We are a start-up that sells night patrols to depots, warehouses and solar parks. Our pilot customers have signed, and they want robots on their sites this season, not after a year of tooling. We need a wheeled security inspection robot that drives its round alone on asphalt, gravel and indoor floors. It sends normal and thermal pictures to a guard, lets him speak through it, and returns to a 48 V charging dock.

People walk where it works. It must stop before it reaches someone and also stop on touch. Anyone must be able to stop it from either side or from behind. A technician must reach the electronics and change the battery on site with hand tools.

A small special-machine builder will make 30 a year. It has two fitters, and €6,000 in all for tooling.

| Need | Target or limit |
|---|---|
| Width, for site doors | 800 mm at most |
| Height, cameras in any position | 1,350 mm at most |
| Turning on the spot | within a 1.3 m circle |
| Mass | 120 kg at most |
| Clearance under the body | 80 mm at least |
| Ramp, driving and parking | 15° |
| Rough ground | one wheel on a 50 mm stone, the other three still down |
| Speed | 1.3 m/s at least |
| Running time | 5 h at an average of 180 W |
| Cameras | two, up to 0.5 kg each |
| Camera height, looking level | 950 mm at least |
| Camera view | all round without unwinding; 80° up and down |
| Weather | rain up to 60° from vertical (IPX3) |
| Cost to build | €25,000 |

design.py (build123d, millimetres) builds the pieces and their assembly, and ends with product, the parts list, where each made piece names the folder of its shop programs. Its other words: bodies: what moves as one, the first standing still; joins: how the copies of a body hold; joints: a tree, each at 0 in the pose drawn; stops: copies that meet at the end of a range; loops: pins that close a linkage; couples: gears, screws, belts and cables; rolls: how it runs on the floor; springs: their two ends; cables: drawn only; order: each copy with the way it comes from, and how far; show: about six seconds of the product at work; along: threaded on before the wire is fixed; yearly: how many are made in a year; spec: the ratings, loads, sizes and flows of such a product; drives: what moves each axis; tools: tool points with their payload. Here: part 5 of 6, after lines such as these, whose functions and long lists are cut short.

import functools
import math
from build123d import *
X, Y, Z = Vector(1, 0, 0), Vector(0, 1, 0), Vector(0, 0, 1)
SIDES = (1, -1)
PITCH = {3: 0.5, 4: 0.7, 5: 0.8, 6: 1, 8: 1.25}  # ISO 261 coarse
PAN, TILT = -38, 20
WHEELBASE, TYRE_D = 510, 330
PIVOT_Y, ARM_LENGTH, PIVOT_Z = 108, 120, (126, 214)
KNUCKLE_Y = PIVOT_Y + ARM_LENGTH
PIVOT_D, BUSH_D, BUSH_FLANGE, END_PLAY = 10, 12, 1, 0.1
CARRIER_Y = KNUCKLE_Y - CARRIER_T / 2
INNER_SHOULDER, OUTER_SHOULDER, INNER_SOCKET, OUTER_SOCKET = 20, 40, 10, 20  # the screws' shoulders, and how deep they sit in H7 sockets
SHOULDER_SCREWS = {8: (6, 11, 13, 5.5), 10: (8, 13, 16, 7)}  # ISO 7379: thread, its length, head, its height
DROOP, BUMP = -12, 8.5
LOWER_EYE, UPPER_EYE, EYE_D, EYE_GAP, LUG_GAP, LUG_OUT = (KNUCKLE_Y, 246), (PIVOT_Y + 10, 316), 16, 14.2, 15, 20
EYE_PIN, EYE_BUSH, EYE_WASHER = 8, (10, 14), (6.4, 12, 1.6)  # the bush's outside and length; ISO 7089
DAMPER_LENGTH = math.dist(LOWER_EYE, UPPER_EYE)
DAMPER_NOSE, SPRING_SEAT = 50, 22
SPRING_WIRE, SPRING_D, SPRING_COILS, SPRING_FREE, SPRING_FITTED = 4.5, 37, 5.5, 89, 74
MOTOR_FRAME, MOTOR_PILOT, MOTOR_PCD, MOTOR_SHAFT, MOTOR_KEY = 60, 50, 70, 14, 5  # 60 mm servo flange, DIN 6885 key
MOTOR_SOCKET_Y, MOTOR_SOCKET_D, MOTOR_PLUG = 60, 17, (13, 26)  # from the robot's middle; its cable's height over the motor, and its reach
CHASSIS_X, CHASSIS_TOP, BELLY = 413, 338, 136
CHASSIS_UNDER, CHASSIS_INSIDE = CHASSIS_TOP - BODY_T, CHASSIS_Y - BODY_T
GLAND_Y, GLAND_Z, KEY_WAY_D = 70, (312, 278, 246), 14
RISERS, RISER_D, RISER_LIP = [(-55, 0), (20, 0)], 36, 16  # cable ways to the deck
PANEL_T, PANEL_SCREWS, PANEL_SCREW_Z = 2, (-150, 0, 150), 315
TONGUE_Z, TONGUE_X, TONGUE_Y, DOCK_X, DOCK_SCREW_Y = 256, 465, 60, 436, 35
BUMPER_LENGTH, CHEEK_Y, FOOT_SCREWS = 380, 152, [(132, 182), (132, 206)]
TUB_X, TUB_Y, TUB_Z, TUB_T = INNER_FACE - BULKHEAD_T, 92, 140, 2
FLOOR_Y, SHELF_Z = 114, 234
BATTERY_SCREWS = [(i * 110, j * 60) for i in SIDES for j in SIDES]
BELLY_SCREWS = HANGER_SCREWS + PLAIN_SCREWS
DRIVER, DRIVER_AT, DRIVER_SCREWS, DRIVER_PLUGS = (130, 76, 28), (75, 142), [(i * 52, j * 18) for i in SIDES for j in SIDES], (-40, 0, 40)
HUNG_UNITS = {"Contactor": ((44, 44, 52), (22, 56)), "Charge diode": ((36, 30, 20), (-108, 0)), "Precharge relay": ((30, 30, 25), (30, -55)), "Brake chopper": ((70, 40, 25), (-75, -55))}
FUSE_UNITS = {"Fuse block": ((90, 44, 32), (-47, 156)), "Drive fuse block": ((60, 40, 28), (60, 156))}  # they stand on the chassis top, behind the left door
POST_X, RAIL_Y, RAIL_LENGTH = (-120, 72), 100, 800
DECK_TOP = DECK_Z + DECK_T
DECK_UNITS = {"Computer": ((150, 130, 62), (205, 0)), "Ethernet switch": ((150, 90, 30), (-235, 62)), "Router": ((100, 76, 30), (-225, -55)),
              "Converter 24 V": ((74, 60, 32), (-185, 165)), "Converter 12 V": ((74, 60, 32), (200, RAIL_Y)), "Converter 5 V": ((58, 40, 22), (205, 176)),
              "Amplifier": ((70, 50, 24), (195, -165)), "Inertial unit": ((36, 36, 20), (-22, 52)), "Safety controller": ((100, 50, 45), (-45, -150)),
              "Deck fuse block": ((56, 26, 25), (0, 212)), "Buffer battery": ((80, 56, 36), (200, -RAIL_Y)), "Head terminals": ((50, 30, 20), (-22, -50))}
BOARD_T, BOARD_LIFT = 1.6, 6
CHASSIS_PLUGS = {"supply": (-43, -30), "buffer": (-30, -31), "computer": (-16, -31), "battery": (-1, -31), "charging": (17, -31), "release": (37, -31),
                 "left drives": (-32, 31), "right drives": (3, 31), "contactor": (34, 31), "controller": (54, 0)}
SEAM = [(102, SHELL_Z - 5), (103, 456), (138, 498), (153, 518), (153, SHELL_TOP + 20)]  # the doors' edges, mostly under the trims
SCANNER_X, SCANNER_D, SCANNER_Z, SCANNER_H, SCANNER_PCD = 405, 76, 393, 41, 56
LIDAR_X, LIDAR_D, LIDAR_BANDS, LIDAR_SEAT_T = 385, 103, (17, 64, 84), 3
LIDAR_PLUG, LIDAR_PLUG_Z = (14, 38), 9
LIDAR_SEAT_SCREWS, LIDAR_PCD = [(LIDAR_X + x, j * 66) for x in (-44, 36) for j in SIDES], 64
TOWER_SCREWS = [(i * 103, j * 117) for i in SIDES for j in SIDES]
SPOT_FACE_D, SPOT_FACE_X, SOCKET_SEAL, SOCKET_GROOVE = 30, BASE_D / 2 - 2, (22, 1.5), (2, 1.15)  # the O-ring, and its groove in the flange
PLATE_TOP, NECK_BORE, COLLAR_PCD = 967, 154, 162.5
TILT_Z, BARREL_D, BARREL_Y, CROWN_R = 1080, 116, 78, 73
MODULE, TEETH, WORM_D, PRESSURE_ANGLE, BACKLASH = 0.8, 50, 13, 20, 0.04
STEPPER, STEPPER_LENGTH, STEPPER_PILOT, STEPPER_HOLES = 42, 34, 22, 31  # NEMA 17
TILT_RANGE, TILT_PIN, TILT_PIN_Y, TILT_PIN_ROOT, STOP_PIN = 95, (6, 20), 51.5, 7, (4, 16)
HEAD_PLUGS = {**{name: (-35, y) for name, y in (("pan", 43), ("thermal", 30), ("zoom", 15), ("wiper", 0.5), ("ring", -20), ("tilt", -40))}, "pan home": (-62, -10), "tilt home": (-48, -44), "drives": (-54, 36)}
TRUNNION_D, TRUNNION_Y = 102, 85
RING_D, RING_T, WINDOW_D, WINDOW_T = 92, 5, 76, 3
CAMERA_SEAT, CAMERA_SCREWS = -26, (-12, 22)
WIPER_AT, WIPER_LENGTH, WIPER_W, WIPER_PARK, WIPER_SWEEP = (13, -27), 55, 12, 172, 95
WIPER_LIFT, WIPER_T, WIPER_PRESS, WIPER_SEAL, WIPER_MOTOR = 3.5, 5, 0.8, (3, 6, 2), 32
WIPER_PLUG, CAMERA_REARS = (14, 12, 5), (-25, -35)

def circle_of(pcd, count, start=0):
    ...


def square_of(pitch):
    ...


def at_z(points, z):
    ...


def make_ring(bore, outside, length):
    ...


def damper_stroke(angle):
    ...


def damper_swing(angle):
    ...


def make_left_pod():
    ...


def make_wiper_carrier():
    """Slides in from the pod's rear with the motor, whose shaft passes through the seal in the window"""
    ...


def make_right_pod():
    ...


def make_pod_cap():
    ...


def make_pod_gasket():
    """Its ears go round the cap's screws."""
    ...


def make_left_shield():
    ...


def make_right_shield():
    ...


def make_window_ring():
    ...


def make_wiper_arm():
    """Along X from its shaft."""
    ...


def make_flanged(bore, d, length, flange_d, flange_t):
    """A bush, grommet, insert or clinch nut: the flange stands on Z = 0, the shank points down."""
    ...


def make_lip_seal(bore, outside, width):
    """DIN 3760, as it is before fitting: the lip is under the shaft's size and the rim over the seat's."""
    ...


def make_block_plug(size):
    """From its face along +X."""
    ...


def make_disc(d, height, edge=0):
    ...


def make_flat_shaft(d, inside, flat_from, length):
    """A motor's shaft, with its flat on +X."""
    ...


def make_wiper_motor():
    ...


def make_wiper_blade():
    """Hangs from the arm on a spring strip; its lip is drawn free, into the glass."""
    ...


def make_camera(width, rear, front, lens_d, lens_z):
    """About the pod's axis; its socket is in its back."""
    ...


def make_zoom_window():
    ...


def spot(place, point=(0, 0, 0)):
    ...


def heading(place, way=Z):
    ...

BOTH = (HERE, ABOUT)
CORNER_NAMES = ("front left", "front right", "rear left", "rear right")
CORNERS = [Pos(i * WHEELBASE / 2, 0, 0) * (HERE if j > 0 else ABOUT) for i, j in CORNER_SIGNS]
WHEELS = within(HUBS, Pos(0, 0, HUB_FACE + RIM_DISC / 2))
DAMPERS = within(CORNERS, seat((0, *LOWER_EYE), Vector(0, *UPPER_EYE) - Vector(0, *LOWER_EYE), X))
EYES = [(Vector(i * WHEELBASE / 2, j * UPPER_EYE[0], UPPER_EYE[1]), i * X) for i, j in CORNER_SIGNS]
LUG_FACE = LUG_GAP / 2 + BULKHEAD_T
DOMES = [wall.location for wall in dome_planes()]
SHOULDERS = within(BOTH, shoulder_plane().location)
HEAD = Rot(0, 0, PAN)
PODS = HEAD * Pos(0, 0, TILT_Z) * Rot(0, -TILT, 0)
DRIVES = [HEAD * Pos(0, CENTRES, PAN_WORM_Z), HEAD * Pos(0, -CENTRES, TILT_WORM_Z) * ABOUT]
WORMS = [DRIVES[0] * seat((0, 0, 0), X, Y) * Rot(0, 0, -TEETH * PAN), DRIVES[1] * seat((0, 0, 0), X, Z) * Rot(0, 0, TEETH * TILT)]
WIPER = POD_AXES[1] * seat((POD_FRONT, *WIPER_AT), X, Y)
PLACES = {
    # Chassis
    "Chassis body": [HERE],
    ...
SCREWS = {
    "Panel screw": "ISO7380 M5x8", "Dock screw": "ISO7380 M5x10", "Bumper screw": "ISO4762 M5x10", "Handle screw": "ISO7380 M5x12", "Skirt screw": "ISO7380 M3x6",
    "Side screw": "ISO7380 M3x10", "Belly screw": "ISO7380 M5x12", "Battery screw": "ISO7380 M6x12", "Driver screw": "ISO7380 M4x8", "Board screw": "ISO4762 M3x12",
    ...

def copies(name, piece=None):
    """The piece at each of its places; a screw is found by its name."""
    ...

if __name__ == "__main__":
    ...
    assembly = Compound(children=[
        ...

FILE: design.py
        *copies("Pod hub screw"),  # Pod hub screw
        *copies("Pod insert", make_flanged(4, 5, 6, 5, 0)),  # Pod insert
        *copies("Left pod", make_left_pod()),  # Left pod
        *copies("Right pod", make_right_pod()),  # Right pod
        *copies("Left shield", make_left_shield()),  # Left shield
        *copies("Right shield", make_right_shield()),  # Right shield
        *copies("Shield screw"),  # Shield screw
        *copies("Thermal camera", make_camera(46, CAMERA_REARS[0], 38, 50, 1)),  # Thermal camera
        *copies("Zoom camera", make_camera(50, CAMERA_REARS[1], 55, 36, 5)),  # Zoom camera
        *copies("Sealing washer", make_ring(3.2, 7, 0.5)),  # Sealing washer
        *copies("Camera screw"),  # Camera screw
        *copies("Window ring", make_window_ring()),  # Window ring
        *copies("Thermal window", make_disc(WINDOW_D, WINDOW_T)),  # Thermal window
        *copies("Zoom window", make_zoom_window()),  # Zoom window
        *copies("Pod gasket", make_pod_gasket()),  # Pod gasket
        *copies("Pod cap", make_pod_cap()),  # Pod cap
        *copies("Pod cap screw"),  # Pod cap screw
        *copies("Wiper motor", make_wiper_motor()),  # Wiper motor
        *copies("Wiper shaft", make_flat_shaft(2.99, 7.5, 8.5, 14)),  # Wiper shaft
        *copies("Wiper carrier", make_wiper_carrier()),  # Wiper carrier
        *copies("Carrier screw"),  # Carrier screw
        *copies("Wiper plug", make_block_plug(WIPER_PLUG)),  # Wiper plug
        *copies("Wiper seal", make_lip_seal(*WIPER_SEAL)),  # Wiper seal
        *copies("Wiper arm", make_wiper_arm()),  # Wiper arm
        *copies("Wiper set screw"),  # Wiper set screw
        *copies("Wiper blade", make_wiper_blade()),  # Wiper blade
    ])


# ---------------------------------------------------------------- product

def every(*names):
    return [f"{name}-{k + 1}" for name in names for k in range(len(PLACES[name]))]


def share(k, parts, *names):
    """The copies that belong to the k-th of so many like places: corners, ends, sides or pods."""
    return [copy for name in names for n in [len(PLACES[name]) // parts] for copy in every(name)[k * n:(k + 1) * n]]


def some(name, *numbers):
    return [f"{name}-{n}" for n in numbers]


def place_of(copy):
    name, _, number = copy.rpartition("-")
    return PLACES[name][int(number) - 1]


def put(names, way=None, travel=0):
    names = [names] if isinstance(names, str) else list(names)
    return {"put": names, "from": list(way), "travel": travel} if way is not None else {"put": names}


def along_axis(names, travel, sense=1):
    """Each copy goes in along its own Z; those that point the same way share a step."""
    ways = {}
    for copy in names:
        ways.setdefault(tuple(round(sense * v, 6) + 0 for v in heading(place_of(copy))), []).append(copy)
    return [put(alike, way, travel) for way, alike in ways.items()]


def by_way(names, *moves):
    """Goes in by several straight moves, listed from its place outward."""
    return {"put": [names] if isinstance(names, str) else list(names), "path": [list(move) for move in moves]}


def screw_in(names):
    return along_axis(names, float(SCREWS[names[0].rpartition("-")[0]].split("x")[1]) + 2)


def group(name, steps, way, travel):
    return [{"group": name, "steps": steps}, put("@" + name, way, travel)]


def thread(male, d, pitch, start, end):
    return {"male": male, "d": d, "pitch": pitch, "from": list(start), "to": list(end)}


def female(points, way, d, depth):
    return [thread(False, d, PITCH[d], p, Vector(p) + way * depth) for p in points]


def made(name, material, finish, **more):
    return {name: {"folder": name.lower().replace(" ", "_"), "material": material, "finish": finish, **more}}


def bought(name, what, finish=None, material=None, grams=None, **more):
    given = {"bought": what, "finish": finish, "material": material, "grams": grams, **more}
    return {name: {key: value for key, value in given.items() if value is not None}}


def shoulder_screw(name, d, shoulder):
    m, length, *_ = SHOULDER_SCREWS[d]
    return bought(name, f"ISO 7379 shoulder screw {d} x {shoulder:g}, M{m}", "blackened steel", "steel", threads=[thread(True, m, PITCH[m], (0, 0, -shoulder), (0, 0, -shoulder - length))])


STEEL, SHEET_ALU, BAR_ALU = "mild steel S235", "aluminium 5052-H32", "aluminium 6061-T6"
WHITE, BLACK, RED = "#f0eff2 paint", "#17171a paint", "#7c1416 paint"
GEARMOTOR = "servo gearmotor 48 V 400 W 3000 rpm, 60 mm frame, with 30:1 planetary reducer, 24 V spring-applied brake of 1.1 N m and encoder"
DAMPER = "oil damper, eyes bored 10 H7, 145 mm extended, with bump buffer"
WHEEL = "13 x 5.00-6 lugged pneumatic tyre on steel rim"
LIDAR_UNIT = "16-channel lidar 24 V 10 W"
STEPPER_UNIT = "NEMA 17 stepper motor 24 V 1.3 A 0.28 N m"
WIPER_UNIT = "N20 geared DC motor 24 V 30 rpm, with two-track encoder"
SLIP_RING = "capsule slip ring 12.5 mm, 18 ways of 2 A, for Ethernet"
HEAD_PLUG = "circular plug, 16 ways, IP67, with boot"
THRUST_BEARING = "double-row angular contact ball bearing 30/6, 6 x 17 x 9"
PANEL_THREAD = [thread(True, 22, 1.5, (0, 0, 0), (0, 0, -14))]
BUTTON_THREAD = [thread(True, 16, 1, (0, 0, 0), (0, 0, -14))]
SLOT_NUT = dict(what="slot nut M6 with spring ball, slot 8", finish="zinc steel", material="steel", threads=female([(0, 0, -0.7)], -Z, 6, 7.1))

pieces = {
    **made("Chassis body", STEEL, RED), **made("Inner bulkhead", STEEL, RED), **made("Outer bulkhead", STEEL, RED), **made("Bay web", STEEL, RED), **made("Damper lug", STEEL, RED),
    **{k: v for name in ("Tub side", "Tub floor", "Front panel", "Bumper foot", "Front cheek", "Rear cheek", "Bumper tube") for k, v in made(name, STEEL, BLACK).items()},
    **made("Handle bar", "stainless steel 304", "stainless steel"), **made("Skirt", "ASA", "#f0eff2 plastic"), **made("Skirt window", "acrylic", "#101018 plastic"),
    **made("Side cover", "PA12", RED), **made("Shell brace", SHEET_ALU, BLACK),
    **{k: v for name in ("Upstand", "Fuse well", "Wiper carrier") for k, v in made(name, "PA12", "grey plastic").items()},
    **made("Belly gasket", "rubber EPDM", "black rubber"), **made("Service gasket", "rubber EPDM", "black rubber"), **made("Service cover", SHEET_ALU, WHITE), **made("Pan spacer", STEEL, "steel"),
    **made("Rear panel", SHEET_ALU, BLACK), **made("Belly plate", SHEET_ALU, BLACK), **made("Chassis board", "FR4", "green plastic"), **made("Head board", "FR4", "green plastic"),
    **made("Wishbone", BAR_ALU, "black anodised aluminium"), **made("Wheel carrier", BAR_ALU, "black anodised aluminium"), **made("Coil spring", "spring steel", "red paint"),
    **made("Hub shaft", "steel C45", "zinc steel"), **made("Inner spacer", STEEL, "steel"), **made("Outer spacer", STEEL, "steel"),
    **made("Hub cap", "PA12", BLACK), **made("Wheel centre", SHEET_ALU, "#a3182c paint"), **made("Centre plate", SHEET_ALU, BLACK),
    **made("Rail", "aluminium 6063-T6", "aluminium"), **made("Tower post", "aluminium 6063-T6", "aluminium"), **made("Deck plate", SHEET_ALU, "aluminium"),
    **made("Scanner stand", "PA12", "grey plastic"), **made("Speaker plate", SHEET_ALU, "aluminium"), **made("Top plate", BAR_ALU, "aluminium"),
    **{k: v for name in ("Left nose", "Right nose", "Left tail", "Right tail", "Flank", "Tower cover", "Tower cap", "Filter grille", "Camera bezel", "Left pod", "Right pod", "Left shield", "Right shield", "Pod cap")
       for k, v in made(name, "PA12", WHITE).items()},
    **made("Left trim", "PA12", "#24242c paint"), **made("Right trim", "PA12", "#24242c paint"), **made("Display window", "acrylic", "#15151f plastic"), **made("Tail plate", "acrylic", "#101018 plastic"),
    **made("Lid", SHEET_ALU, WHITE), **made("Lidar seat", SHEET_ALU, WHITE), **made("Head foot", BAR_ALU, WHITE), **made("Wiper arm", SHEET_ALU, WHITE),
    **made("Pan base", BAR_ALU, WHITE), **made("Pan plate", BAR_ALU, WHITE), **made("Bearing cap", BAR_ALU, WHITE), **made("Head housing", "aluminium A356", WHITE),
    **made("Pan spindle", "stainless steel 303", "stainless steel"), **made("Tilt shaft", "stainless steel 303", "stainless steel"), **made("Clutch hub", "stainless steel 303", "stainless steel"),
    **made("Worm", "alloy steel 42CrMo4", "steel"), **made("Worm bracket", BAR_ALU, "aluminium"), **made("Bearing retainer", SHEET_ALU, "aluminium"),
    **made("Tilt pedestal", BAR_ALU, "aluminium"), **made("Mesh shim", "stainless steel 304", "stainless steel"), **made("Slip ring arm", SHEET_ALU, "aluminium"), **made("Pod hub", BAR_ALU, "aluminium"),
    **made("Window ring", BAR_ALU, "black anodised aluminium"), **{k: v for name in ("Pod gasket", "Hub gasket", "Cap gasket", "Lid seal", "Well gasket", "Grille gasket") for k, v in made(name, "foam", "grey rubber").items()},  # closed-cell EPDM
    **{name: {"bought": size} for name, size in SCREWS.items()},
    **bought("Eye nut", "ISO7040 M6"), **bought("Eye washer", "ISO7089 M6"), **bought("Worm nut", "ISO7040 M6"), **bought("Clinch nut M4", "CLINCH M4"), **bought("Clinch nut M5", "CLINCH M5"), **bought("Sealing washer", "NYLON M3"), **bought("Home magnet", "MAGNET 4x2"),
    **bought("Shell insert", "INSERT M5x8"), **bought("Top insert", "INSERT M4x6"), **bought("Pod insert", "INSERT M4x6"), **bought("Trim insert", "INSERT M3x6"), **bought("Grille insert", "INSERT M3x4"),
    **bought("Socket seal", f"ORING {SOCKET_SEAL[0]}x{SOCKET_SEAL[1]}"), **bought("Filter mat", "filter mat G3, 115 x 115 x 10", "grey rubber", "foam"),
    **bought("Hub bearing outer", "BEARING 6205"), **bought("Hub bearing inner", "BEARING 6205"), **bought("Head bearing outer", "BEARING 6004"), **bought("Head bearing inner", "BEARING 6004"),
    **bought("Worm bearing outer", THRUST_BEARING, "steel", "bearing steel 100Cr6"), **bought("Worm bearing inner", THRUST_BEARING, "steel", "bearing steel 100Cr6"),
    **bought("Worm wheel", "throated worm wheel, module 0.8, 50 teeth, one start, right hand, bore 30 H7", "bronze", "phosphor bronze"),
    **bought("Drive dowel", "ISO2338 4x12"), **bought("Stop pin", "ISO2338 4x16"), **bought("Tilt pin", "ISO2338 6x20"), **bought("Shell dowel", "ISO2338 3x12"),
    **bought("Wheel washer", "ISO 7092 washer 21 x 34 x 3", "steel", "steel"),
    **bought("Tolerance ring", "tolerance ring 30 x 6, slips at 6 N m", "stainless steel", "stainless spring steel 301", 1),  # a waved strip, drawn as a plain ring
    **bought("Pivot shim", "DIN 988 shim 10 x 16 x 0.5", "steel", "steel"), **bought("Tilt shim", "shim washer 20 x 26 x 0.5", "steel", "steel"), **bought("Arm spacer", "spacer 4.3 x 8 x 45", "aluminium", "aluminium"),
    **shoulder_screw("Inner pivot screw", PIVOT_D, INNER_SHOULDER), **shoulder_screw("Outer pivot screw", PIVOT_D, OUTER_SHOULDER),
    **shoulder_screw("Upper eye bolt", EYE_PIN, 2 * LUG_FACE), **shoulder_screw("Lower eye bolt", EYE_PIN, 2 * LUG_OUT), **bought("Eye bush", "plain bush 8 x 10 x 14", "dark grey plastic", "acetal (POM)"),
    **bought("Inner bush", "flanged plain bush 10 x 12 x 6", "dark grey plastic", "acetal (POM)"), **bought("Outer bush", "flanged plain bush 10 x 12 x 18", "dark grey plastic", "acetal (POM)"),
    **bought("Damper tube", DAMPER, "black paint", "steel", 130, threads=[thread(True, 24, 1.5, (0, 0, 76), (0, 0, DAMPER_LENGTH - 13))]), **bought("Damper rod", DAMPER, "chrome", "steel", 110),
    **bought("Preload ring", "spring seat ring M24 x 1.5", "aluminium", "aluminium", threads=[thread(False, 24, 1.5, (0, 0, -4), (0, 0, 7))]),
    **bought("Lock ring", "slotted lock nut M24 x 1.5", "aluminium", "aluminium", threads=[thread(False, 24, 1.5, (0, 0, 0), (0, 0, 5))]),
    **bought("Circlip", "DIN 472 circlip 52 x 2", "blackened steel", "spring steel", flexible=True),
    **bought("Hub seal", "shaft seal 32 x 52 x 7", "black rubber", "rubber NBR"), **bought("Pan seal", "V-ring seal for a 120 mm shaft, light section", "black rubber", "rubber NBR"), **bought("Tilt seal", "shaft seal 20 x 35 x 7", "black rubber", "rubber NBR"),
    **bought("Wiper seal", "shaft seal 3 x 6 x 2", "black rubber", "rubber NBR"),
    **bought("Hub locknut", "DIN 981 locknut KM5, self-locking", "steel", "steel", threads=[thread(False, 25, 1.5, (0, 0, 0), (0, 0, 7))]),
    **bought("Spindle locknut", "DIN 981 locknut KM4, self-locking", "steel", "steel", threads=[thread(False, 20, 1, (0, 0, 0), (0, 0, 6))]),
    **bought("Gearmotor", GEARMOTOR, "black paint", "aluminium", 2600, threads=[thread(True, MOTOR_SOCKET_D, 1, *((0, MOTOR_FRAME / 2 + y, MOTOR_SOCKET_Y - CARRIER_Y) for y in (0, 7)))]),
    **bought("Gearmotor shaft", GEARMOTOR, "steel", "steel", 200),
    **bought("Motor plug", "angled hybrid plug M17, IP67, 60 V 20 A, with clamp for a 10 mm cable", "steel", "zinc", 40, threads=[thread(False, MOTOR_SOCKET_D, 1, (0, 0, 0), (0, 0, 8))]),
    **bought("Tyre", WHEEL, "#2b2a2d rubber", "rubber NR", 2100), **bought("Rim", WHEEL, BLACK, "steel", 950),
    **bought("Cable gland", "cable gland M20 x 1.5", "black plastic", "PA6", threads=[thread(True, 20, 1.5, (0, 0, 0), (0, 0, -8))]),
    **bought("Riser sleeve", "sleeve grommet for two 36 mm holes, 30 apart", "black rubber", "rubber EPDM"), **bought("Drain valve", "duckbill drain valve for a 6 mm hole", "black rubber", "rubber EPDM"),
    **bought("Vent plug", "pressure vent M20 x 1.5, IP67", "black plastic", "PA6", threads=[thread(True, 20, 1.5, (0, 0, 0), (0, 0, -8))]),
    **bought("Scanner seal", "grommet 80 for a 76 mm tube", "black rubber", "rubber EPDM"), **bought("Fan filter", "fan filter 80 mm, with mat", "black plastic", "ABS"),
    **{k: v for name in ("Left door seal", "Right door seal") for k, v in bought(name, "self-adhesive closed-cell foam tape 9 x 2", "grey rubber", "foam").items()},
    **{k: v for name in ("Deck seal", "Sill seal") for k, v in bought(name, "self-adhesive closed-cell foam tape 10 x 3", "grey rubber", "foam").items()},
    **bought("Lead grommet", "cable grommet 12 for 8 mm cable", "black rubber", "rubber EPDM"), **bought("Shaft grommet", "cable grommet 12, thin wall", "black rubber", "rubber EPDM"),
    **bought("Spindle grommet", "cable grommet 10, thin wall", "black rubber", "rubber EPDM"), **bought("Cable clamp", "cable clamp 8 mm for slot 8", "black plastic", "PA6"),
    **bought("Tube plug", "tube plug 22 x 2", "black plastic", "HDPE"), **bought("Handle grip", "rubber grip 22 x 110 for 12 mm square bar", "black rubber", "rubber EPDM"),
    **bought("Dock contacts", "charging contact block, three upright strips, 60 V 10 A", "black plastic", "PA6", 170, threads=female([(0, j * DOCK_SCREW_Y, 0) for j in SIDES], -Z, 5, 11)),
    **bought("Main switch", "battery isolator switch 60 V 100 A with key and terminal boot, IP67, 22 mm neck", "black plastic", "PA6", 130, threads=[thread(True, 22, 1.5, (0, 0, 12), (0, 0, -PANEL_T))]),
    **bought("Charge socket", "charge socket 60 V 10 A with pilot contact and cap, IP67, 22 mm", "black plastic", "PA6", 40, threads=PANEL_THREAD),
    **bought("Release switch", "key switch 22 mm, two poles, IP67, 24 V 3 A", "black plastic", "PA6", 45, threads=PANEL_THREAD),
    **bought("Panel nut", "panel nut M22 x 1.5", "black plastic", "PA6", threads=[thread(False, 22, 1.5, (0, 0, 0), (0, 0, 5))]),
    **{k: v for name in ("Power button", "Reset button") for k, v in bought(name, "push button 16 mm, IP65, 24 V 2 A", "stainless steel", "stainless steel", 18, threads=BUTTON_THREAD).items()},
    **bought("Tower stop", "emergency stop button 16 mm, two break contacts, IP65, 24 V 2 A", "#c0201e plastic", "PA6", 15, threads=BUTTON_THREAD),
    **bought("Button nut", "panel nut M16 x 1", "steel", "brass", threads=[thread(False, 16, 1, (0, 0, 0), (0, 0, 3))]),
    **bought("Antenna nut", "panel nut M12 x 1", "steel", "brass", threads=[thread(False, 12, 1, (0, 0, 0), (0, 0, 3))]),
    **bought("Battery", "LiFePO4 battery 48 V 20 Ah, 60 A, with protection board, charge gauge on CAN, thermistor, thermal fuse and touch-safe socket", "#1f4fa0 plastic", "ABS", 8200, threads=female(at_z(BATTERY_SCREWS, 0), Z, 6, 12)),
    **bought("Battery plug", "touch-safe battery plug 60 V 75 A, two poles and two signal pins, with latch", "grey plastic", "PC", 60),
    **bought("Servo driver", "servo driver 48 V 15 A, 30 A peak, CAN, with 24 V logic supply, encoder output, two-channel torque-off and two direction inhibits", "dark grey paint", "aluminium", 330, threads=female(at_z(DRIVER_SCREWS, 0), Z, 4, 8)),
    **bought("Contactor", "contactor 60 V 100 A, 24 V coil, with mirror contact", "black plastic", "PA6", 220), **bought("Fuse block", "fuse block 58 V with lid, terminals below and minus stud: 60 A, 15 A and 10 A", "black plastic", "PA6", 160),
    **bought("Charge diode", "twin blocking diode module 100 V 20 A", "black plastic", "PA6", 50), **bought("Drive fuse block", "fuse block 58 V with lid, terminals below and minus bar: five of 20 A", "black plastic", "PA6", 110),
    **bought("Precharge relay", "precharge module 60 V: 24 V relay and 47 ohm resistor", "black plastic", "PA6", 50), **bought("Brake chopper", "shunt regulator 57 V with 3 ohm resistor, 1 kW for 1 s", "aluminium", "aluminium", 160),
    **bought("Safety controller", "two-channel safety controller 24 V 3 W, PL d, with speed monitor for four encoders, 8k2 edge inputs, seven 2 A outputs and four zone-select outputs", "#e6cf1e plastic", "PA6", 240),
    **bought("Deck fuse block", "fuse block 58 V: 5 A, 5 A and 2 A", "black plastic", "PA6", 45), **bought("Head terminals", "terminal block, 16 ways", "grey plastic", "PA6", 35),
    **bought("Buffer battery", "LiFePO4 buffer battery 24 V 1.1 Ah, with charger, protection board, thermistor and 3 A fuse", "#1f4fa0 plastic", "ABS", 340),
    **bought("Thermal pad", "self-adhesive thermal gap pad 10 x 20 x 7, 3 W/mK, Shore 00 30, silicone-free", "grey rubber", "rubber", 4),
    **bought("Board spacer", "spacer 3.2 x 6 x 6", "white plastic", "PA6"), **bought("Rail nut", **SLOT_NUT), **bought("Post nut", **SLOT_NUT),
    **bought("Computer", "fanless embedded computer 12 V 40 W", "dark grey paint", "aluminium", 1200), **bought("Ethernet switch", "Ethernet switch, 10 ports with 24 V passive power and an RS485 port, 24 V 6 W", "dark grey paint", "steel", 420),
    **bought("Router", "5G router with RTK receiver 12 V 8 W", "grey paint", "steel", 320), **bought("Amplifier", "audio amplifier 12 V 15 W", "black paint", "aluminium", 110),
    **bought("Converter 24 V", "DC converter 48 V to 24 V 120 W", "aluminium", "aluminium", 240), **bought("Converter 12 V", "DC converter 48 V to 12 V 120 W", "aluminium", "aluminium", 240),
    **bought("Converter 5 V", "DC converter 48 V to 5 V 25 W with serial hub", "aluminium", "aluminium", 80), **bought("Inertial unit", "inertial measurement unit 5 V 0.5 W", "red paint", "aluminium", 50),
    **bought("Antenna", "5G stub antenna, M6 stud", "black plastic", "ABS", 25, threads=[thread(True, 6, 1, (0, 0, 0), (0, 0, -6))]),
    **bought("Satellite antenna", "GNSS antenna, M12 stud", "white plastic", "ASA", 35, threads=[thread(True, 12, 1, (0, 0, 0), (0, 0, -9))]),
    **bought("Fan", "fan 80 x 25, 12 V 2 W", "black plastic", "PBT-GF30", 75), **bought("Speaker", "loudspeaker 80 mm 8 ohm 15 W, weatherproof", "black plastic", "ABS", 260),
    **bought("Microphone", "panel microphone M10 x 1", "black plastic", "ABS", 2, threads=[thread(True, 10, 1, (0, 0, 0), (0, 0, -8))]),
    **bought("Scanner", "2D laser scanner 5 V 2.5 W, with zone output and two inputs that select the zone", "black plastic", "ABS", 190, threads=female(at_z(circle_of(SCANNER_PCD, 3), 0), Z, 3, 7)),
    **bought("Lidar base", LIDAR_UNIT, "#d8d8dc paint", "aluminium", 400, threads=[*female(at_z(circle_of(LIDAR_PCD, 3), 0), Z, 4, 8), thread(True, 12, 1, *((-LIDAR_D / 2 - x, 0, LIDAR_PLUG_Z) for x in (0, 8)))]),
    **bought("Lidar plug", "circular plug M12, 8 ways, IP67", "black plastic", "PVC", 15, threads=[thread(False, 12, 1, (0, 0, 0), (0, 0, 7.5))]),
    **bought("Lidar window", LIDAR_UNIT, "#0c3560 plastic", "PC", 380), **bought("Lidar top", LIDAR_UNIT, "#e4e4e8 paint", "aluminium", 120),
    **bought("Safety edge", "rubber safety edge 24 x 11, with 8k2 end resistor, 24 V", "black rubber", "rubber EPDM", 130),
    **bought("Display panel", "LED matrix panel 5 V 3 W", "black plastic", "ABS", 45), **bought("Ranger", "ultrasonic ranger 5 V 0.1 W", "dark grey paint", "aluminium", 12),
    **bought("Fisheye camera", "fisheye network camera 24 V 2 W", "#15151a plastic", "ABS", 70),
    **bought("Head socket", "circular panel socket M20, 16 ways, IP67", "steel", "brass", 35, threads=[thread(True, 20, 1.5, (0, 0, 0), (0, 0, -10)), thread(True, 20, 1, (0, 0, 3), (0, 0, 13))]),
    **bought("Head plug", HEAD_PLUG, "steel", "brass", 55, threads=[thread(False, 20, 1, (0, 0, 0), (0, 0, 12))]), **bought("Plug boot", HEAD_PLUG, "black plastic", "PVC", 15),
    **bought("Slip ring", SLIP_RING, "black plastic", "PA6", 10), **bought("Slip ring rotor", SLIP_RING, "black plastic", "PA6", 4),
    **bought("Stepper", STEPPER_UNIT, "black paint", "steel", 220, threads=female(at_z(square_of(STEPPER_HOLES), 0), -Z, 3, 4.5)), **bought("Stepper shaft", STEPPER_UNIT, "steel", "steel", 6),
    **bought("Home sensor", "Hall switch 5 V", "black plastic", "PA6", 2),
    **bought("Thermal camera", "thermal camera core 640 x 512, 12 V 3 W", "black paint", "aluminium", 330, threads=female([(x, 0, CAMERA_SEAT) for x in CAMERA_SCREWS], Z, 3, 6)),
    **bought("Zoom camera", "30x zoom camera block 12 V 5 W", "black paint", "aluminium", 300, threads=female([(x, 0, CAMERA_SEAT) for x in CAMERA_SCREWS], Z, 3, 6)),
    **bought("Thermal window", "coated germanium window 76 x 3", "#8a6468 plastic", "glass", 72), **bought("Zoom window", "coated glass window 76 x 3, drilled", "#1a1816 plastic", "glass", 34),
    **bought("Wiper plug", "in-line plug and socket, 7 ways, 1.5 mm pitch", "white plastic", "PA6", 1),
    **bought("Wiper motor", WIPER_UNIT, "steel", "steel", 10), **bought("Wiper shaft", WIPER_UNIT, "steel", "steel", 1), **bought("Wiper blade", "wiper rubber 43 mm on a spring strip", "black rubber", "rubber EPDM"),
}

bodies, joints, loops, stops, springs, drives = {"frame": ["Chassis body-1"]}, [], [], [], [], []
joins, order = [], []


def join(how, first, others):
    joins.extend([first, other, how] for other in ([others] if isinstance(others, str) else others))


def hinge(name, on, moves, at, axis, **more):
    joints.append({"name": name, "type": "hinge", "on": on, "moves": moves, "at": list(at), "axis": list(axis), **more})


# The chassis weldment: MIG fillets, then powder coat. Throughout, screws in metal get thread locker.
chassis_nuts, tub_nuts = every("Clinch nut M5")[:-len(BELLY_SCREWS)] + every("Clinch nut M4")[:-len(TOWER_SCREWS)], every("Clinch nut M5")[-len(BELLY_SCREWS):]
order += [put("Chassis body-1"), *along_axis(chassis_nuts, 5), put(every("Inner bulkhead", "Outer bulkhead"), -Z, 230), put(every("Bay web"), -Z, 230), put(every("Damper lug"), -Z, 40),
          put(every("Tub side"), -Z, 125), *group("tub floor", [put("Tub floor-1"), put(tub_nuts, Z, 5)], -Z, 35)]
join("weld", "Chassis body-1", every("Damper lug", "Inner bulkhead", "Outer bulkhead", "Bay web", "Tub side"))
join("weld", "Tub floor-1", every("Tub side"))
for k in range(2):
    join("weld", f"Inner bulkhead-{k + 1}", [*share(k, 2, "Bay web"), *every("Tub side", "Tub floor")])
    join("weld", f"Outer bulkhead-{k + 1}", share(k, 2, "Bay web"))
for k in range(4):
    join("weld", f"Bay web-{k + 1}", share(k, 4, "Damper lug"))
order += [*along_axis(every("Inner bush"), 12), *along_axis(every("Cable gland", "Vent plug"), 12), put(every("Riser sleeve"), Z, 10)]
join("press", "Chassis body-1", every("Riser sleeve") + chassis_nuts)
join("press", "Tub floor-1", tub_nuts)
for k in range(2):
    nuts = share(k, 4, "Rail nut") + share(k + 2, 4, "Rail nut")
    order += group(f"rail {k + 1}", [put(f"Rail-{k + 1}"), put(nuts[1::4], -X, RAIL_LENGTH / 2), put(nuts[2::4], X, RAIL_LENGTH / 2), put(nuts[0::4], -X, 60), put(nuts[3::4], X, 60)], Z, 10)
order += screw_in(every("Rail screw"))

# Drivers and switchgear go in and come out by the belly opening; their screws are driven straight from below
order += [by_way(share(k, 2, "Servo driver"), heading(side, -Y) * DRIVER_AT[1], -Z * 140) for k, side in enumerate(BOTH)]
order += [*screw_in(every("Driver screw")), put(every(*HUNG_UNITS), -Z, 200), *screw_in(every("Hung unit screw"))]

# The fuse blocks are wired above their windows, and then screwed down
order += [put(every(*FUSE_UNITS), Z, 10), *screw_in(every("Fuse block screw")), put("Fuse well-1", Z, 40), put("Well gasket-1", Z, 10)]
join("glue", "Fuse well-1", ["Chassis body-1", "Well gasket-1"])

# The four corners
for k, corner in enumerate(CORNER_NAMES):
    n, frame, out = k + 1, CORNERS[k], heading(CORNERS[k], Y)
    part = lambda *names: share(k, 4, *names)
    pivot, damper = heading(frame, X), heading(DAMPERS[k])
    lower, upper, carrier, wheel, tube, rod = (f"{corner} {body}" for body in ("lower arm", "upper arm", "carrier", "wheel", "damper tube", "damper rod"))
    arms, inner_screws, outer_bushes, rings = part("Wishbone"), part("Inner pivot screw"), part("Outer bush"), list(zip(part("Hub bearing outer"), part("Hub bearing inner")))
    lower_eye, upper_eye = (share(2 * k + row, 8, "Eye bush", "Eye washer", "Eye nut") for row in range(2))
    bodies[lower], bodies[upper] = (share(2 * k + row, 8, "Wishbone", "Inner pivot screw", "Pivot shim", "Outer bush") for row in range(2))
    bodies[carrier] = part("Wheel carrier", "Hub bearing outer", "Outer spacer", "Circlip", "Hub seal", "Gearmotor", "Gearmotor screw", "Motor plug", "Outer pivot screw", "Lower eye bolt") + lower_eye[1:]
    bodies[wheel] = part("Hub shaft", "Hub bearing inner", "Inner spacer", "Hub locknut", "Gearmotor shaft", "Rim", "Tyre", "Wheel bolt", "Hub cap", "Wheel centre", "Centre plate", "Centre screw")
    bodies[tube], bodies[rod] = part("Damper tube", "Preload ring", "Lock ring") + upper_eye[:1], part("Damper rod") + lower_eye[:1]
    hinge(f"{corner} suspension", "frame", lower, spot(frame, (0, PIVOT_Y, PIVOT_Z[0])), pivot, range=[DROOP, BUMP])
    hinge(f"{corner} knuckle", lower, carrier, spot(frame, (0, KNUCKLE_Y, PIVOT_Z[0])), pivot, range=[-BUMP, -DROOP])
    hinge(f"{corner} upper pivot", "frame", upper, spot(frame, (0, PIVOT_Y, PIVOT_Z[1])), pivot, range=[DROOP, BUMP])
    hinge(f"{corner} damper eye", "frame", tube, spot(frame, (0, *UPPER_EYE)), pivot, range=[damper_swing(DROOP), damper_swing(BUMP)])
    joints.append({"name": f"{corner} damper", "type": "slide", "on": tube, "moves": rod, "at": list(spot(DAMPERS[k], (0, 0, DAMPER_NOSE))), "axis": list(-damper), "range": [damper_stroke(BUMP), damper_stroke(DROOP)]})
    hinge(wheel, carrier, wheel, spot(WHEELS[k]), Y)
    loops += [{"between": [upper, carrier], "at": list(spot(frame, (0, KNUCKLE_Y, PIVOT_Z[1]))), "axis": list(pivot)}, {"between": [rod, carrier], "at": list(spot(DAMPERS[k])), "axis": list(pivot)}]
    stops += [{"joint": joint["name"], "at": end, "between": part("Damper rod", "Damper tube")} for joint in joints if joint["name"].startswith(corner) for end in joint.get("range", ())]
    springs.append({"copy": f"Coil spring-{n}", "from": [rod, list(spot(DAMPERS[k], (0, 0, SPRING_SEAT)))], "to": [tube, list(spot(DAMPERS[k], (0, 0, SPRING_SEAT + SPRING_FITTED)))]})
    # A 1.27 N m motor through 30:1; the driver's current limit holds the peak down to what the reducer bears.
    # Braking, by driver or by brake, is held to the rated torque, so that the rear wheels stay down on a ramp.
    drives.append({"joint": wheel, "by": part("Gearmotor", "Gearmotor shaft"), "rated": 34, "peak": 60, "speed": 522, "brake": True})
    join("press", f"Wheel carrier-{n}", part("Hub seal"))
    join("press", f"Hub shaft-{n}", part("Hub bearing inner"))
    join("press", arms[0], outer_bushes[:2])
    join("press", arms[1], outer_bushes[2:])
    for bush in part("Inner bush"):
        x = spot(place_of(bush)).X
        join("press", f"{'Outer' if abs(x) > WHEELBASE / 2 else 'Inner'} bulkhead-{1 if x > 0 else 2}", bush)
    join("press", f"Damper rod-{n}", lower_eye[0])
    join("press", f"Damper tube-{n}", upper_eye[0])
    order += group(f"{corner} coil-over", [put(part("Damper tube", "Damper rod")), *along_axis(part("Eye bush"), 16), put(part("Coil spring"), damper, 125), put(part("Preload ring"), damper, 55), put(part("Lock ring"), damper, 45)], -Z, 40)
    order += [*along_axis(part("Upper eye bolt"), 38), *(by_way(copy, -EYES[k][1] * 18, -Z * 40, out * 120) for copy in upper_eye[1:])]
    hub = [put(part("Wheel carrier")), put(rings[0], out, 60), put(part("Outer spacer", "Inner spacer"), out, 45), put(rings[1], out, 30), put(part("Circlip"), out, 15), put(part("Hub seal"), out, 10),
           put(part("Hub shaft"), out, 70), put(part("Hub locknut"), -out, 18), put(part("Gearmotor", "Gearmotor shaft"), -out, 36), *screw_in(part("Gearmotor screw"))]
    # Each wishbone's two shims are picked to the gauged bay and fixed to it with retaining compound
    for arm, bushes, shims, way in ((arms[0], outer_bushes[:2], part("Pivot shim")[:2], -Z), (arms[1], outer_bushes[2:], part("Pivot shim")[2:], Z)):
        hub += group(f"bushed {arm}", [put(arm), *along_axis(bushes, 20), *along_axis(shims, 5)], way, 60)
        join("glue", arm, shims)
    order += group(f"{corner} hub", [*hub, *along_axis(part("Outer pivot screw"), 55)], out, 245)
    tub_side = [screw for screw in inner_screws if heading(place_of(screw)).dot(EYES[k][1]) < 0]
    # The pivot screws are tightened to 8 N m, with retaining compound on thread and socket: the socket takes their bending
    order += [*along_axis([screw for screw in inner_screws if screw not in tub_side], 35), by_way(tub_side, -EYES[k][1] * 35, out * 40, -Z * 110), *along_axis(part("Lower eye bolt"), 53),
              *(step for copy in lower_eye[1:] for step in along_axis([copy], 14)), by_way(part("Motor plug"), Z * 10, EYES[k][1] * 190)]

# Skirts, handles, end panels and bumpers
for k, frame in enumerate(BOTH):
    part, out, end = lambda *names: share(k, 2, *names), heading(frame, Y), heading(frame, X)
    order += [put(part("Skirt"), out, 10), put(part("Skirt window"), out, 10), *screw_in(part("Skirt screw")), put(part("Side cover"), out, 10), *screw_in(part("Side screw"))]
    join("glue", "Chassis body-1", part("Skirt window"))
    order += [*group(f"handle {k + 1}", [put(part("Handle bar")), put(part("Handle grip"), X, 160)], -Z, 30), *screw_in(part("Handle screw"))]
    join("glue", f"Handle bar-{k + 1}", part("Handle grip"))
    if k == 0:
        panel = [put("Front panel-1"), put("Dock contacts-1", -Z, 10), *screw_in(every("Dock screw"))]
    else:
        panel = [put("Rear panel-1"), put("Main switch-1", X, 36), put(every("Charge socket", "Release switch"), -X, 34), put("Panel nut-1", -X, 34), put(some("Panel nut", 2, 3), X, 32)]
    order += [*group(f"end panel {k + 1}", panel, end, 60), *screw_in(part("Panel screw"))]
    cheeks, tubes, plugs = every(("Front cheek", "Rear cheek")[k]), part("Bumper tube"), part("Tube plug")
    bumper = [put(cheeks), put(tubes, Y, BUMPER_LENGTH), put(part("Bumper foot"), -end, 10), *along_axis(plugs, 15)]
    order += [*group(f"bumper {k + 1}", bumper, end, 160), *screw_in(part("Bumper screw"))]
    for cheek, foot, tube, ends in zip(cheeks, part("Bumper foot"), tubes, (plugs[0::2], plugs[1::2])):
        join("weld", cheek, [foot, *tubes])
        join("press", tube, ends)

# The battery goes up on the belly plate
battery = [put("Belly plate-1"), put("Drain valve-1", -Z, 8), put("Battery-1", Z, 10), *screw_in(every("Battery screw")), by_way("Battery plug-1", X * 14, Z * 12)]
order += [put("Belly gasket-1", -Z, 10), *group("battery", battery, -Z, 128), *screw_in(every("Belly screw"))]
join("glue", "Tub floor-1", "Belly gasket-1")
join("press", "Belly plate-1", "Drain valve-1")
join("snap", "Battery-1", "Battery plug-1")

# The deck, with its electronics and the tower frame
deck = [put("Deck plate-1"), put(every(*DECK_UNITS, "Antenna", "Scanner stand", "Fan filter"), Z, 10), *screw_in(every("Deck unit screw")), put("Fan-1", Z, 10), *screw_in(every("Fan screw")),
        put(some("Board spacer", 1, 2, 3, 4), Z, 10), put("Chassis board-1", Z, 10), *screw_in(some("Board screw", 1, 2, 3, 4)),
        put(every("Scanner"), Z, 10), *screw_in(every("Scanner screw")), put(every("Tower post"), Z, 10), *screw_in(every("Post foot screw")), put(every("Post nut"), Z, 270)]
order += [*group("deck", deck, Z, 25), *screw_in(every("Deck screw"))]


def shell_piece(copy):
    """The print that an insert or a screw belongs to."""
    at = spot(place_of(copy))
    if abs(at.X) < SEAM[0][0]:
        return f"Flank-{1 if at.Y > 0 else 2}"
    return f"{'Left' if at.Y > 0 else 'Right'} {'nose' if at.X > 0 else 'tail'}-1"


def in_prints(prints, *names):
    return [copy for copy in every(*names) if shell_piece(copy) in prints]


# Nose and tail are dowelled, bonded with structural acrylic and screwed to the deck. Foam and grommets keep rain off the deck.
INSERTS = ("Shell insert", "Top insert", "Trim insert")
for insert in every(*INSERTS):
    join("press", shell_piece(insert), insert)
for k, (end, way) in enumerate((("nose", X), ("tail", -X))):
    halves, edge = [f"Left {end}-1", f"Right {end}-1"], f"Safety edge-{k + 1}"
    dowels, braces = ([copy for copy in every(name) if spot(place_of(copy)).dot(way) > 0] for name in ("Shell dowel", "Shell brace"))
    tapes = [f"Left door seal-{k + 1}", f"Right door seal-{k + 1}"]
    cover = [put(halves[0]), put(dowels, -Y, 10), put(halves[1], -Y, 10), put(edge, way, 80), *along_axis(in_prints(halves, *INSERTS), 10), put(tapes, -way, 10), put(f"Deck seal-{k + 1}", -Z, 40),
             by_way(f"Scanner seal-{k + 1}", Z * 6, way * 130)]
    if end == "tail":
        cover += [put("Tail plate-1", Y, 40), put("Tail plate-2", -Y, 40), *along_axis(every("Power button", "Reset button"), 30), *along_axis(some("Button nut", 1, 2), 26), *screw_in(every("Ledge screw"))]
    order += [*group(end, cover, Z, 570), put(braces, -Z, 10), *screw_in(in_prints(halves, "Shell screw"))]
    join("glue", halves[0], [halves[1], edge, *dowels, tapes[k], f"Deck seal-{k + 1}"])
    join("glue", halves[1], [edge, tapes[1 - k], f"Deck seal-{k + 1}"])
    join("press", f"Scanner-{k + 1}", f"Scanner seal-{k + 1}")
join("glue", "Left tail-1", "Tail plate-1")
join("glue", "Right tail-1", "Tail plate-2")
lidar = [put("Lidar seat-1"), put(every("Lidar base", "Lidar window", "Lidar top"), Z, 10), *screw_in(every("Lidar screw")), put("Lidar plug-1", -X, 10)]
order += [*group("lidar", lidar, Z, 10), *screw_in(every("Lidar seat screw"))]
lid_nuts = every("Clinch nut M4")[-len(TOWER_SCREWS):]
lid = [put("Lid-1"), put(lid_nuts, -Z, 12), put("Lid seal-1", -Z, 12), put("Upstand-1", Z, 10), put("Satellite antenna-1", Z, 12), put("Antenna nut-1", -Z, 12)]
order += [*group("lid", lid, Z, 345), *screw_in(every("Lid screw"))]
join("press", "Lid-1", lid_nuts)
join("glue", "Lid-1", every("Lid seal", "Upstand"))

# The tower
order += group("speaker", [put("Speaker plate-1"), put(every("Speaker", "Microphone"), -Y, 45), *screw_in(every("Speaker screw")), put("Grille gasket-1", -Y, 10)], -Y, 45)
order += [*group("tower fan", [put("Speaker plate-2"), put("Fan-2", -Y, 10), *screw_in(every("Tower fan screw")), put("Grille gasket-2", Y, 10)], Y, 40), *screw_in(every("Speaker plate screw"))]
for k in range(2):
    join("glue", f"Speaker plate-{k + 1}", f"Grille gasket-{k + 1}")
order += [*group("tower cover", [put("Tower cover-1"), *along_axis(every("Tower stop"), 24), *along_axis(some("Button nut", 3, 4, 5), 20), *along_axis(every("Lead grommet", "Grille insert"), 8)], Z, 335), *screw_in(every("Tower screw"))]
join("press", "Tower cover-1", every("Lead grommet", "Grille insert"))
# Both fans blow inward, and the air leaves by the hood's vents. The tower's mat is changed from outside, after four screws
order += [put("Filter mat-1", Y, 20), put("Filter grille-1", Y, 10), *screw_in(every("Grille screw"))]
for k, dome in enumerate(DOMES):
    part, out = lambda *names: share(k, 4, *names), heading(dome)
    order += [*group(f"dome {k + 1}", [put(part("Camera bezel")), put(part("Fisheye camera"), -out, 72), *screw_in(part("Fisheye screw"))], out, 10), *screw_in(part("Bezel screw"))]
join("clamp", "Tower post-4", "Cable clamp-1")
order += [put("Cable clamp-1", Z, 30), put("Top plate-1", Z, 12), *screw_in(every("Post top screw")), put("Cap gasket-1", Z, 10), put("Tower cap-1", Z, 20), *screw_in(every("Cap screw"))]

# The head. Its worms run in grease; its metal flanges and outer screws are bedded in sealant, which isn't drawn
LEFT, SIGHT = heading(HEAD, Y), heading(PODS, X)
head_rings = list(zip(every("Head bearing outer"), every("Head bearing inner")))
worm_drives, clutches = [], []
for k, drive in enumerate(DRIVES):
    part, motor = lambda *names: share(k, 2, *names), heading(drive, X)
    worm_drives.append([put(part("Worm bracket")), put(part("Worm bearing outer", "Worm bearing inner"), -motor, 12), put(part("Bearing retainer"), -motor, 8), *screw_in(part("Retainer screw")),
                        put(part("Worm"), motor, 60), put(part("Worm nut"), -motor, 10), put(part("Stepper", "Stepper shaft"), motor, 24), *screw_in(part("Stepper screw")), *screw_in(part("Worm set screw"))])
    clutches.append([put(part("Clutch hub")), *along_axis(part("Tolerance ring"), 8), *along_axis(part("Worm wheel"), 10), *along_axis(part("Home magnet"), 5)])
    join("press", f"Tolerance ring-{k + 1}", part("Clutch hub", "Worm wheel"))
    join("glue", f"Clutch hub-{k + 1}", part("Home magnet"))
    join("press", f"Bearing cap-{k + 1}", [f"Head bearing outer-{k + 3}", *part("Tilt seal")])
turntable = [put("Pan plate-1"), put(head_rings[0], -Z, 15), put("Pan spacer-1", Z, 22), put(head_rings[1], Z, 15), put("Pan seal-1", -Z, 25), put(some("Drive dowel", 2, 3), Z, 10),
             put("Tilt pedestal-1", Z, 10), *screw_in(every("Pedestal screw")), put("Drive dowel-4", Z, 10)]
# The slip ring is wired to the socket while the base is open; bearings, clutch and nut then pass over it and its leads
head = [put("Pan base-1"), *group("socket", [put("Head socket-1"), put("Socket seal-1", -X, 14)], X, 14), *group("spindle", [put("Pan spindle-1"), put("Spindle grommet-1", X, 20)], Z, 50), *screw_in(every("Spindle screw")),
        put(every("Slip ring", "Slip ring rotor"), Z, 40), *screw_in(every("Slip ring screw")),
        *group("turntable", turntable, Z, 85), *group("pan clutch", clutches[0], Z, 60), put("Spindle locknut-1", Z, 30), *screw_in(["Clutch set screw-1"]),
        *group("pan drive", worm_drives[0], LEFT, 60), put("Drive dowel-1", Z, 65), *screw_in(share(0, 2, "Bracket screw")),
        put("Arm spacer-1", Z, 60), put("Slip ring arm-1", Z, 20), *screw_in(["Arm screw-1"]),
        put("Home sensor-1", -heading(HEAD, X), 70), *screw_in(["Sensor screw-1"]), put(some("Board spacer", 5, 6, 7), Z, 10),
        {"group": "head board", "steps": [put("Head board-1"), put(every("Thermal pad"), -Z, 10)]},
        by_way("@head board", Z * 2, heading(HEAD, (-0.96, 0, 0.28)) * 60), *screw_in(some("Board screw", 5, 6, 7)),
        put("Mesh shim-1", Z, 10), *group("tilt drive", worm_drives[1], Z, 10), *screw_in(share(1, 2, "Bracket screw"))]
# The pods' three leads are threaded into the shaft on the bench, small plugs first
shaft = [put("Tilt shaft-1"), *along_axis(["Tilt pin-1"], 9), put("Tilt shim-1", -LEFT, 85), put("Wheel washer-1", -LEFT, 85), *group("tilt clutch", clutches[1], -LEFT, 85), *screw_in(["Clutch set screw-2"]),
         *along_axis(["Shaft grommet-1"], 9)]
housing = [put("Head housing-1"), *group("tilt shaft", shaft, -LEFT, 185)]
for k, out in enumerate((LEFT, -LEFT)):
    inside = [put("Home sensor-2", -out, 10), *screw_in(["Sensor screw-2"])] if k else [put(every("Stop pin"), -out, 10)]
    cap = [put(f"Bearing cap-{k + 1}"), put(head_rings[k + 2], -out, 15), put(f"Tilt seal-{k + 1}", out, 10), *inside]
    housing += [*group(f"barrel end {k + 1}", cap, out, 60), *screw_in(share(k, 2, "Bearing cap screw"))]
# Those leads and the tilt home lead have the slack to be plugged with the housing held 100 mm up, where the board lies open
head += [*group("housing", housing, Z, 120), *screw_in(every("Collar screw")), *along_axis(["Service gasket-1"], 8), *along_axis(["Service cover-1"], 8), *screw_in(every("Service screw")),
         put("Head foot-1", -Z, 10), *screw_in(every("Base screw"))]
order += [*group("head", head, Z, 20), *(put(screw, Z, 18) for screw in every("Foot screw")), put(every("Head plug", "Plug boot"), X, 14)]
join("press", "Pan plate-1", ["Pan seal-1", *some("Head bearing outer", 1, 2), *some("Drive dowel", 1, 2, 3)])
join("press", "Tilt pedestal-1", "Drive dowel-4")
join("glue", "Head board-1", every("Thermal pad"))
join("press", "Pan spindle-1", "Spindle grommet-1")
join("press", "Bearing cap-1", every("Stop pin"))
join("press", "Tilt shaft-1", every("Shaft grommet", "Tilt pin"))

# Each pod slides onto the shaft empty, and its leads are drawn out at the rear. They are plugged there, outside; wiper motor and camera then slide in.
# Both come out the same way, so the windows stay bonded
for k, (side, out) in enumerate((("Left", LEFT), ("Right", -LEFT))):
    part, camera, window = lambda *names: share(k, 2, *names), ("Thermal camera-1", "Zoom camera-1")[k], ("Thermal window-1", "Zoom window-1")[k]
    pod = [put(f"{side} pod-1"), put(part("Pod insert"), -out, 24), put(part("Hub gasket"), -out, 20), put(part("Pod hub"), -out, 16), *screw_in(part("Pod hub screw")),
           put(part("Window ring"), SIGHT, 12), put(window, SIGHT, 12), *([put("Wiper seal-1", SIGHT, 12)] if k else []),
           put(f"{side} shield-1", (out + heading(PODS)).normalized(), 90), *screw_in(part("Shield screw"))]
    order += [*group(f"{side.lower()} pod", pod, out, 20), *along_axis(part("Hub set screw"), TRUNNION_D / 2)]
    if k:
        order += [*group("wiper drive", [put("Wiper carrier-1"), put(every("Wiper motor", "Wiper shaft"), SIGHT, 35), put("Wiper plug-1", heading(PODS), 10)], -SIGHT, 215), *screw_in(every("Carrier screw")),
                  *group("wiper", [put("Wiper arm-1"), put("Wiper blade-1", -SIGHT, 5)], SIGHT, 10), *screw_in(every("Wiper set screw"))]
    order += [put(camera, -SIGHT, 190), *along_axis(part("Sealing washer"), 40), *along_axis(part("Camera screw"), 45), put(part("Pod gasket"), -SIGHT, 15), put(part("Pod cap"), -SIGHT, 15), *screw_in(part("Pod cap screw"))]
    join("press", f"{side} pod-1", part("Pod insert"))
    join("glue", f"Window ring-{k + 1}", [f"{side} pod-1", window])
join("glue", "Wiper carrier-1", every("Wiper motor", "Wiper plug"))
join("press", "Zoom window-1", "Wiper seal-1")
join("glue", "Wiper arm-1", "Wiper blade-1")

# The flanks are doors to the deck's electronics: each comes off after two screws in its trims and two from below
for k, (out, trims) in enumerate(((Y, ["Left trim-1", "Right trim-2"]), (-Y, ["Right trim-1", "Left trim-2"]))):
    part, facing = lambda *names: share(k, 2, *names), heading(SHOULDERS[k])
    door = [put(part("Flank")), put(in_prints(part("Flank"), *INSERTS), -Z, 10), put(part("Display window"), facing, 10), put(part("Display panel"), -facing, 10), put(part("Ranger"), -out, 14),
            *screw_in(part("Ranger screw")), put(trims, out, 70), put(part("Sill seal"), -Z, 40)]
    order += [*group(f"door {k + 1}", door, out, 120), *screw_in(part("Trim screw")), *screw_in(in_prints(part("Flank"), "Shell screw"))]
    join("glue", f"Display window-{k + 1}", part("Flank", "Display panel"))
    join("glue", f"Flank-{k + 1}", trims + part("Sill seal"))

# The wheels go on last
for k in range(4):
    part, out = lambda *names: share(k, 4, *names), heading(CORNERS[k], Y)
    order += [put(part("Rim", "Tyre"), out, 80), *screw_in(part("Wheel bolt")), *(put(part(name), out, 45) for name in ("Hub cap", "Wheel centre", "Centre plate")), *screw_in(part("Centre screw"))]

bodies["head"] = [*every("Pan plate", "Head bearing outer", "Head board", "Thermal pad", "Head housing", "Collar screw", "Worm bracket", "Bracket screw", "Tilt pedestal", "Pedestal screw", "Mesh shim", "Stepper", "Stepper screw",
                         "Worm bearing outer", "Bearing retainer", "Retainer screw", "Home sensor", "Sensor screw", "Bearing cap", "Tilt seal", "Bearing cap screw", "Slip ring rotor", "Slip ring arm", "Arm spacer", "Arm screw",
                         "Pan seal", "Drive dowel", "Stop pin", "Service gasket", "Service cover", "Service screw"),
                  *some("Board spacer", 5, 6, 7), *some("Board screw", 5, 6, 7)]
bodies["pods"] = [*every("Tilt shaft", "Shaft grommet", "Tilt shim", "Wheel washer", "Tilt pin", "Pod hub", "Hub gasket", "Hub set screw", "Pod hub screw", "Pod insert", "Left pod", "Right pod", "Left shield", "Right shield", "Shield screw",
                         "Thermal camera", "Zoom camera", "Sealing washer", "Camera screw", "Window ring", "Thermal window", "Zoom window", "Pod gasket", "Pod cap", "Pod cap screw", "Wiper motor", "Wiper seal",
                         "Wiper carrier", "Carrier screw", "Wiper plug"),
                  *share(1, 2, "Worm wheel", "Clutch hub", "Tolerance ring", "Clutch set screw", "Home magnet", "Head bearing inner")]
bodies["wiper"] = every("Wiper arm", "Wiper set screw", "Wiper shaft", "Wiper blade")
hinge("pan", "frame", "head", (0, 0, PLATE_TOP), Z)
hinge("tilt", "head", "pods", (0, 0, TILT_Z), -LEFT, range=[-TILT_RANGE - TILT, TILT_RANGE - TILT])
hinge("wiper", "pods", "wiper", spot(WIPER), -SIGHT, range=[0, WIPER_SWEEP])
# The controller keeps within 90 degrees; it homes the tilt toward a pin, and the wiper gently against its post
stops += [{"joint": "tilt", "at": way * TILT_RANGE - TILT, "between": ["Tilt pin-1", pin]} for way, pin in zip(SIDES, every("Stop pin"))]
stops.append({"joint": "wiper", "at": 0, "between": ["Wiper arm-1", "Right pod-1"]})
couples = []
for k, axis in enumerate(("pan", "tilt")):
    bodies[f"{axis} worm"] = share(k, 2, "Worm", "Stepper shaft", "Worm set screw", "Worm bearing inner", "Worm nut")
    hinge(f"{axis} worm", "head", f"{axis} worm", spot(WORMS[k]), heading(WORMS[k]))
    # A 0.28 N m stepper through a 50:1 worm, which locks itself and passes about a third of the power
    couples.append({"follows": f"{axis} worm", "drive": axis, "ratio": (-TEETH, TEETH)[k], "between": share(k, 2, "Worm", "Worm wheel")})
    drives.append({"joint": axis, "by": share(k, 2, "Stepper", "Stepper shaft"), "rated": 3.5, "peak": 4.9, "speed": (30, 15)[k]})
drives.append({"joint": "wiper", "by": every("Wiper motor", "Wiper shaft"), "rated": 0.15, "peak": 0.4, "speed": 180})

cables = []


def cable(d, *corners, finish="black rubber", loop=None):
    """Straight runs with bends of 3.3 diameters' radius, or of the radius loop in the last two. A corner is a point on the frame, or a body and a point."""
    corners = [c if len(tuple(c)) == 2 else ("frame", c) for c in corners]
    points = [Vector(point) for _, point in corners]
    ways = [(b - a).normalized() for a, b in zip(points, points[1:])]
    radii = [3.3 * d] * (len(points) - 4) + [loop or 3.3 * d] * 2
    through = [(corners[0][0], points[0], ways[0])]
    for (body, _), point, before, after, radius in zip(corners[1:], points[1:], ways, ways[1:], radii):
        setback = radius * math.tan(math.radians(before.get_angle(after) / 2))
        bend = [(body, point - before * setback, before), (body, point + after * setback, after)]
        through += bend[(bend[0][1] - through[-1][1]).length < 0.01:]
    through.append((corners[-1][0], points[-1], ways[-1]))
    cables.append({"d": d, "finish": finish, "through": [[body, [round(v, 2) for v in point], [round(v, 4) for v in way]] for body, point, way in through]})


def on_unit(name, u=0, v=0):
    """A terminal on the top of a unit on the deck, or under one in the tub."""
    size, (x, y) = {**DECK_UNITS, **HUNG_UNITS, **FUSE_UNITS}[name]
    return Vector(x + u, y + v, DECK_TOP + size[2] if name in DECK_UNITS else CHASSIS_TOP if name in FUSE_UNITS else CHASSIS_UNDER - size[2])


def beside(name, u, v, z):
    """A terminal on a side of a unit."""
    return level(on_unit(name, u, v), z)


def level(point, z):
    return Vector(Vector(point).X, Vector(point).Y, z)


def arch(d, start, end, z, *by, **more):
    """Leaves and arrives upright, and crosses at the height z."""
    cable(d, start, level(start, z), *at_z(by, z), level(end, z), end, **more)


def chassis_plug(name):
    return spot(place_of("Chassis board-1"), (*CHASSIS_PLUGS[name], BOARD_T))


def on_driver(i, j, plug, y):
    """On the power (0), signal (1) or motor (2) plug."""
    return Vector(i * (DRIVER_AT[0] + DRIVER_PLUGS[plug]), j * y, SHELF_Z + TUB_T + DRIVER[2] + 8)


def riser(k, u, v, z):
    """In the rear (0) or the front (1) riser."""
    return Vector(RISERS[k][0] + u, RISERS[k][1] + v, z)


def to_deck(d, below, end, z, *by):
    """From the tub, where its last corner lies under a riser, to a terminal on the deck."""
    cable(d, *below, level(below[-1], z), *at_z(by, z), level(end, z), end)


def on_head(*point):
    return "head", spot(HEAD, point)


def head_plug(name, z=PLATE_TOP + BOARD_LIFT + BOARD_T):
    return on_head(*HEAD_PLUGS[name], z)


def on_pods(*point):
    return "pods", spot(PODS, point)


# Supply rails
#   48 V, 60 A   battery > its plug > 60 A fuse > main switch > fuse block > contactor > drive fuse block, in single cores of 10 mm2
#   48 V, 15 A   20 A fuse > each servo driver, 2 x 2.5 mm2; its limit of 60 N m takes 15 A from the bus. A fifth fuse feeds the brake chopper
#   55 V, 10 A   charge socket and dock, each through a diode of its own, so that each stays dead > 15 A fuse > battery
#   48 V, 10 A   10 A fuse > deck fuse block > the three converters. All three fuse blocks lie behind the left door
#   24 V, 5 A    converter > chassis board (brakes, the drivers' logic), safety controller, buffer battery and Ethernet switch (lidar, fisheyes, the head's cameras and logic)
#   12 V, 10 A   converter > computer, router, amplifier, both fans
#    5 V, 5 A    converter with hub > displays and rangers; scanners and inertial unit take 5 V from the computer
#   12 V, 2 A    head board > both cameras
# The 7 mm cables are single cores; every other holds all the cores of its run. Most plugs aren't drawn
# Plugs that carry different voltages differ in their series or their number of ways
# Stops, all in the safety controller; the computer stays on
#   three stop buttons, two channels each   cut RUN (contactor, precharge relay), LIFT (brakes), both torque-off lines and the head's motor supply, until the reset button is pressed
#   scanners' zones                         inhibit driving toward that end. The controller reads all four encoders, and selects the zones by the fastest wheel:
#     up to 1.5 m/s                           1 m beyond the safety edge; the stop takes 0.4 m, and 0.49 m down the ramp
#     up to 0.3 m/s                           0.1 m beyond it; the stop takes 0.06 m
#     up to 0.03 m/s                          front zone off, for the last 0.1 m into the dock; only on the computer's request, and for 10 s at most. Any more speed stops the robot
#   safety edges, 8k2                       the same on touch; from 0.03 m/s the robot runs on 2 to 5 mm, within the rubber's 5.5. The other direction stays free, so it backs off
#   charge socket's pilot, release switch   cut RUN; the contactor's mirror contact must have closed before RUN returns
#   start                                   RUN closes the precharge relay; after 1 s, five times 47 ohm x 4 mF, the chassis board closes the contactor. The brakes stay on
#   brakes                                  a second relay passes LIFT on once all four drivers report holding torque; to park it opens first, and the bus stays up.
#                                           Torque-off B switches the brakes' minus, so no single short keeps them lifted
#   dead robot                              the release switch closes both sides, and lifts the brakes from the buffer battery for about an hour
# Drivers and inputs
#   wheel motors, brakes, encoders   one servo driver each, on the opposite shelf, by a 10 mm hybrid cable; 24 V for logic and brakes, CAN, torque-off and inhibits come from the chassis board
#   battery gauge, dock's third strip   chassis board
#   pan and tilt steppers            two bridges each on the head board (1.3 A); both Hall switches go to its microcontroller
#   wiper motor and its encoder      fifth bridge on the head board, through the tilt shaft
#   cameras                          through the tilt shaft, the head board, the slip ring, the head's plug and its terminals to the Ethernet switch
#   power button, microphone, speaker   computer and amplifier; antennas to the router
MOTOR_Z, UPPER_Z, LOWER_Z = GLAND_Z
ORANGE, GREY = "#d8641c rubber", "#8c8c90 rubber"
FUSES, DRIVE_FUSES = FUSE_UNITS
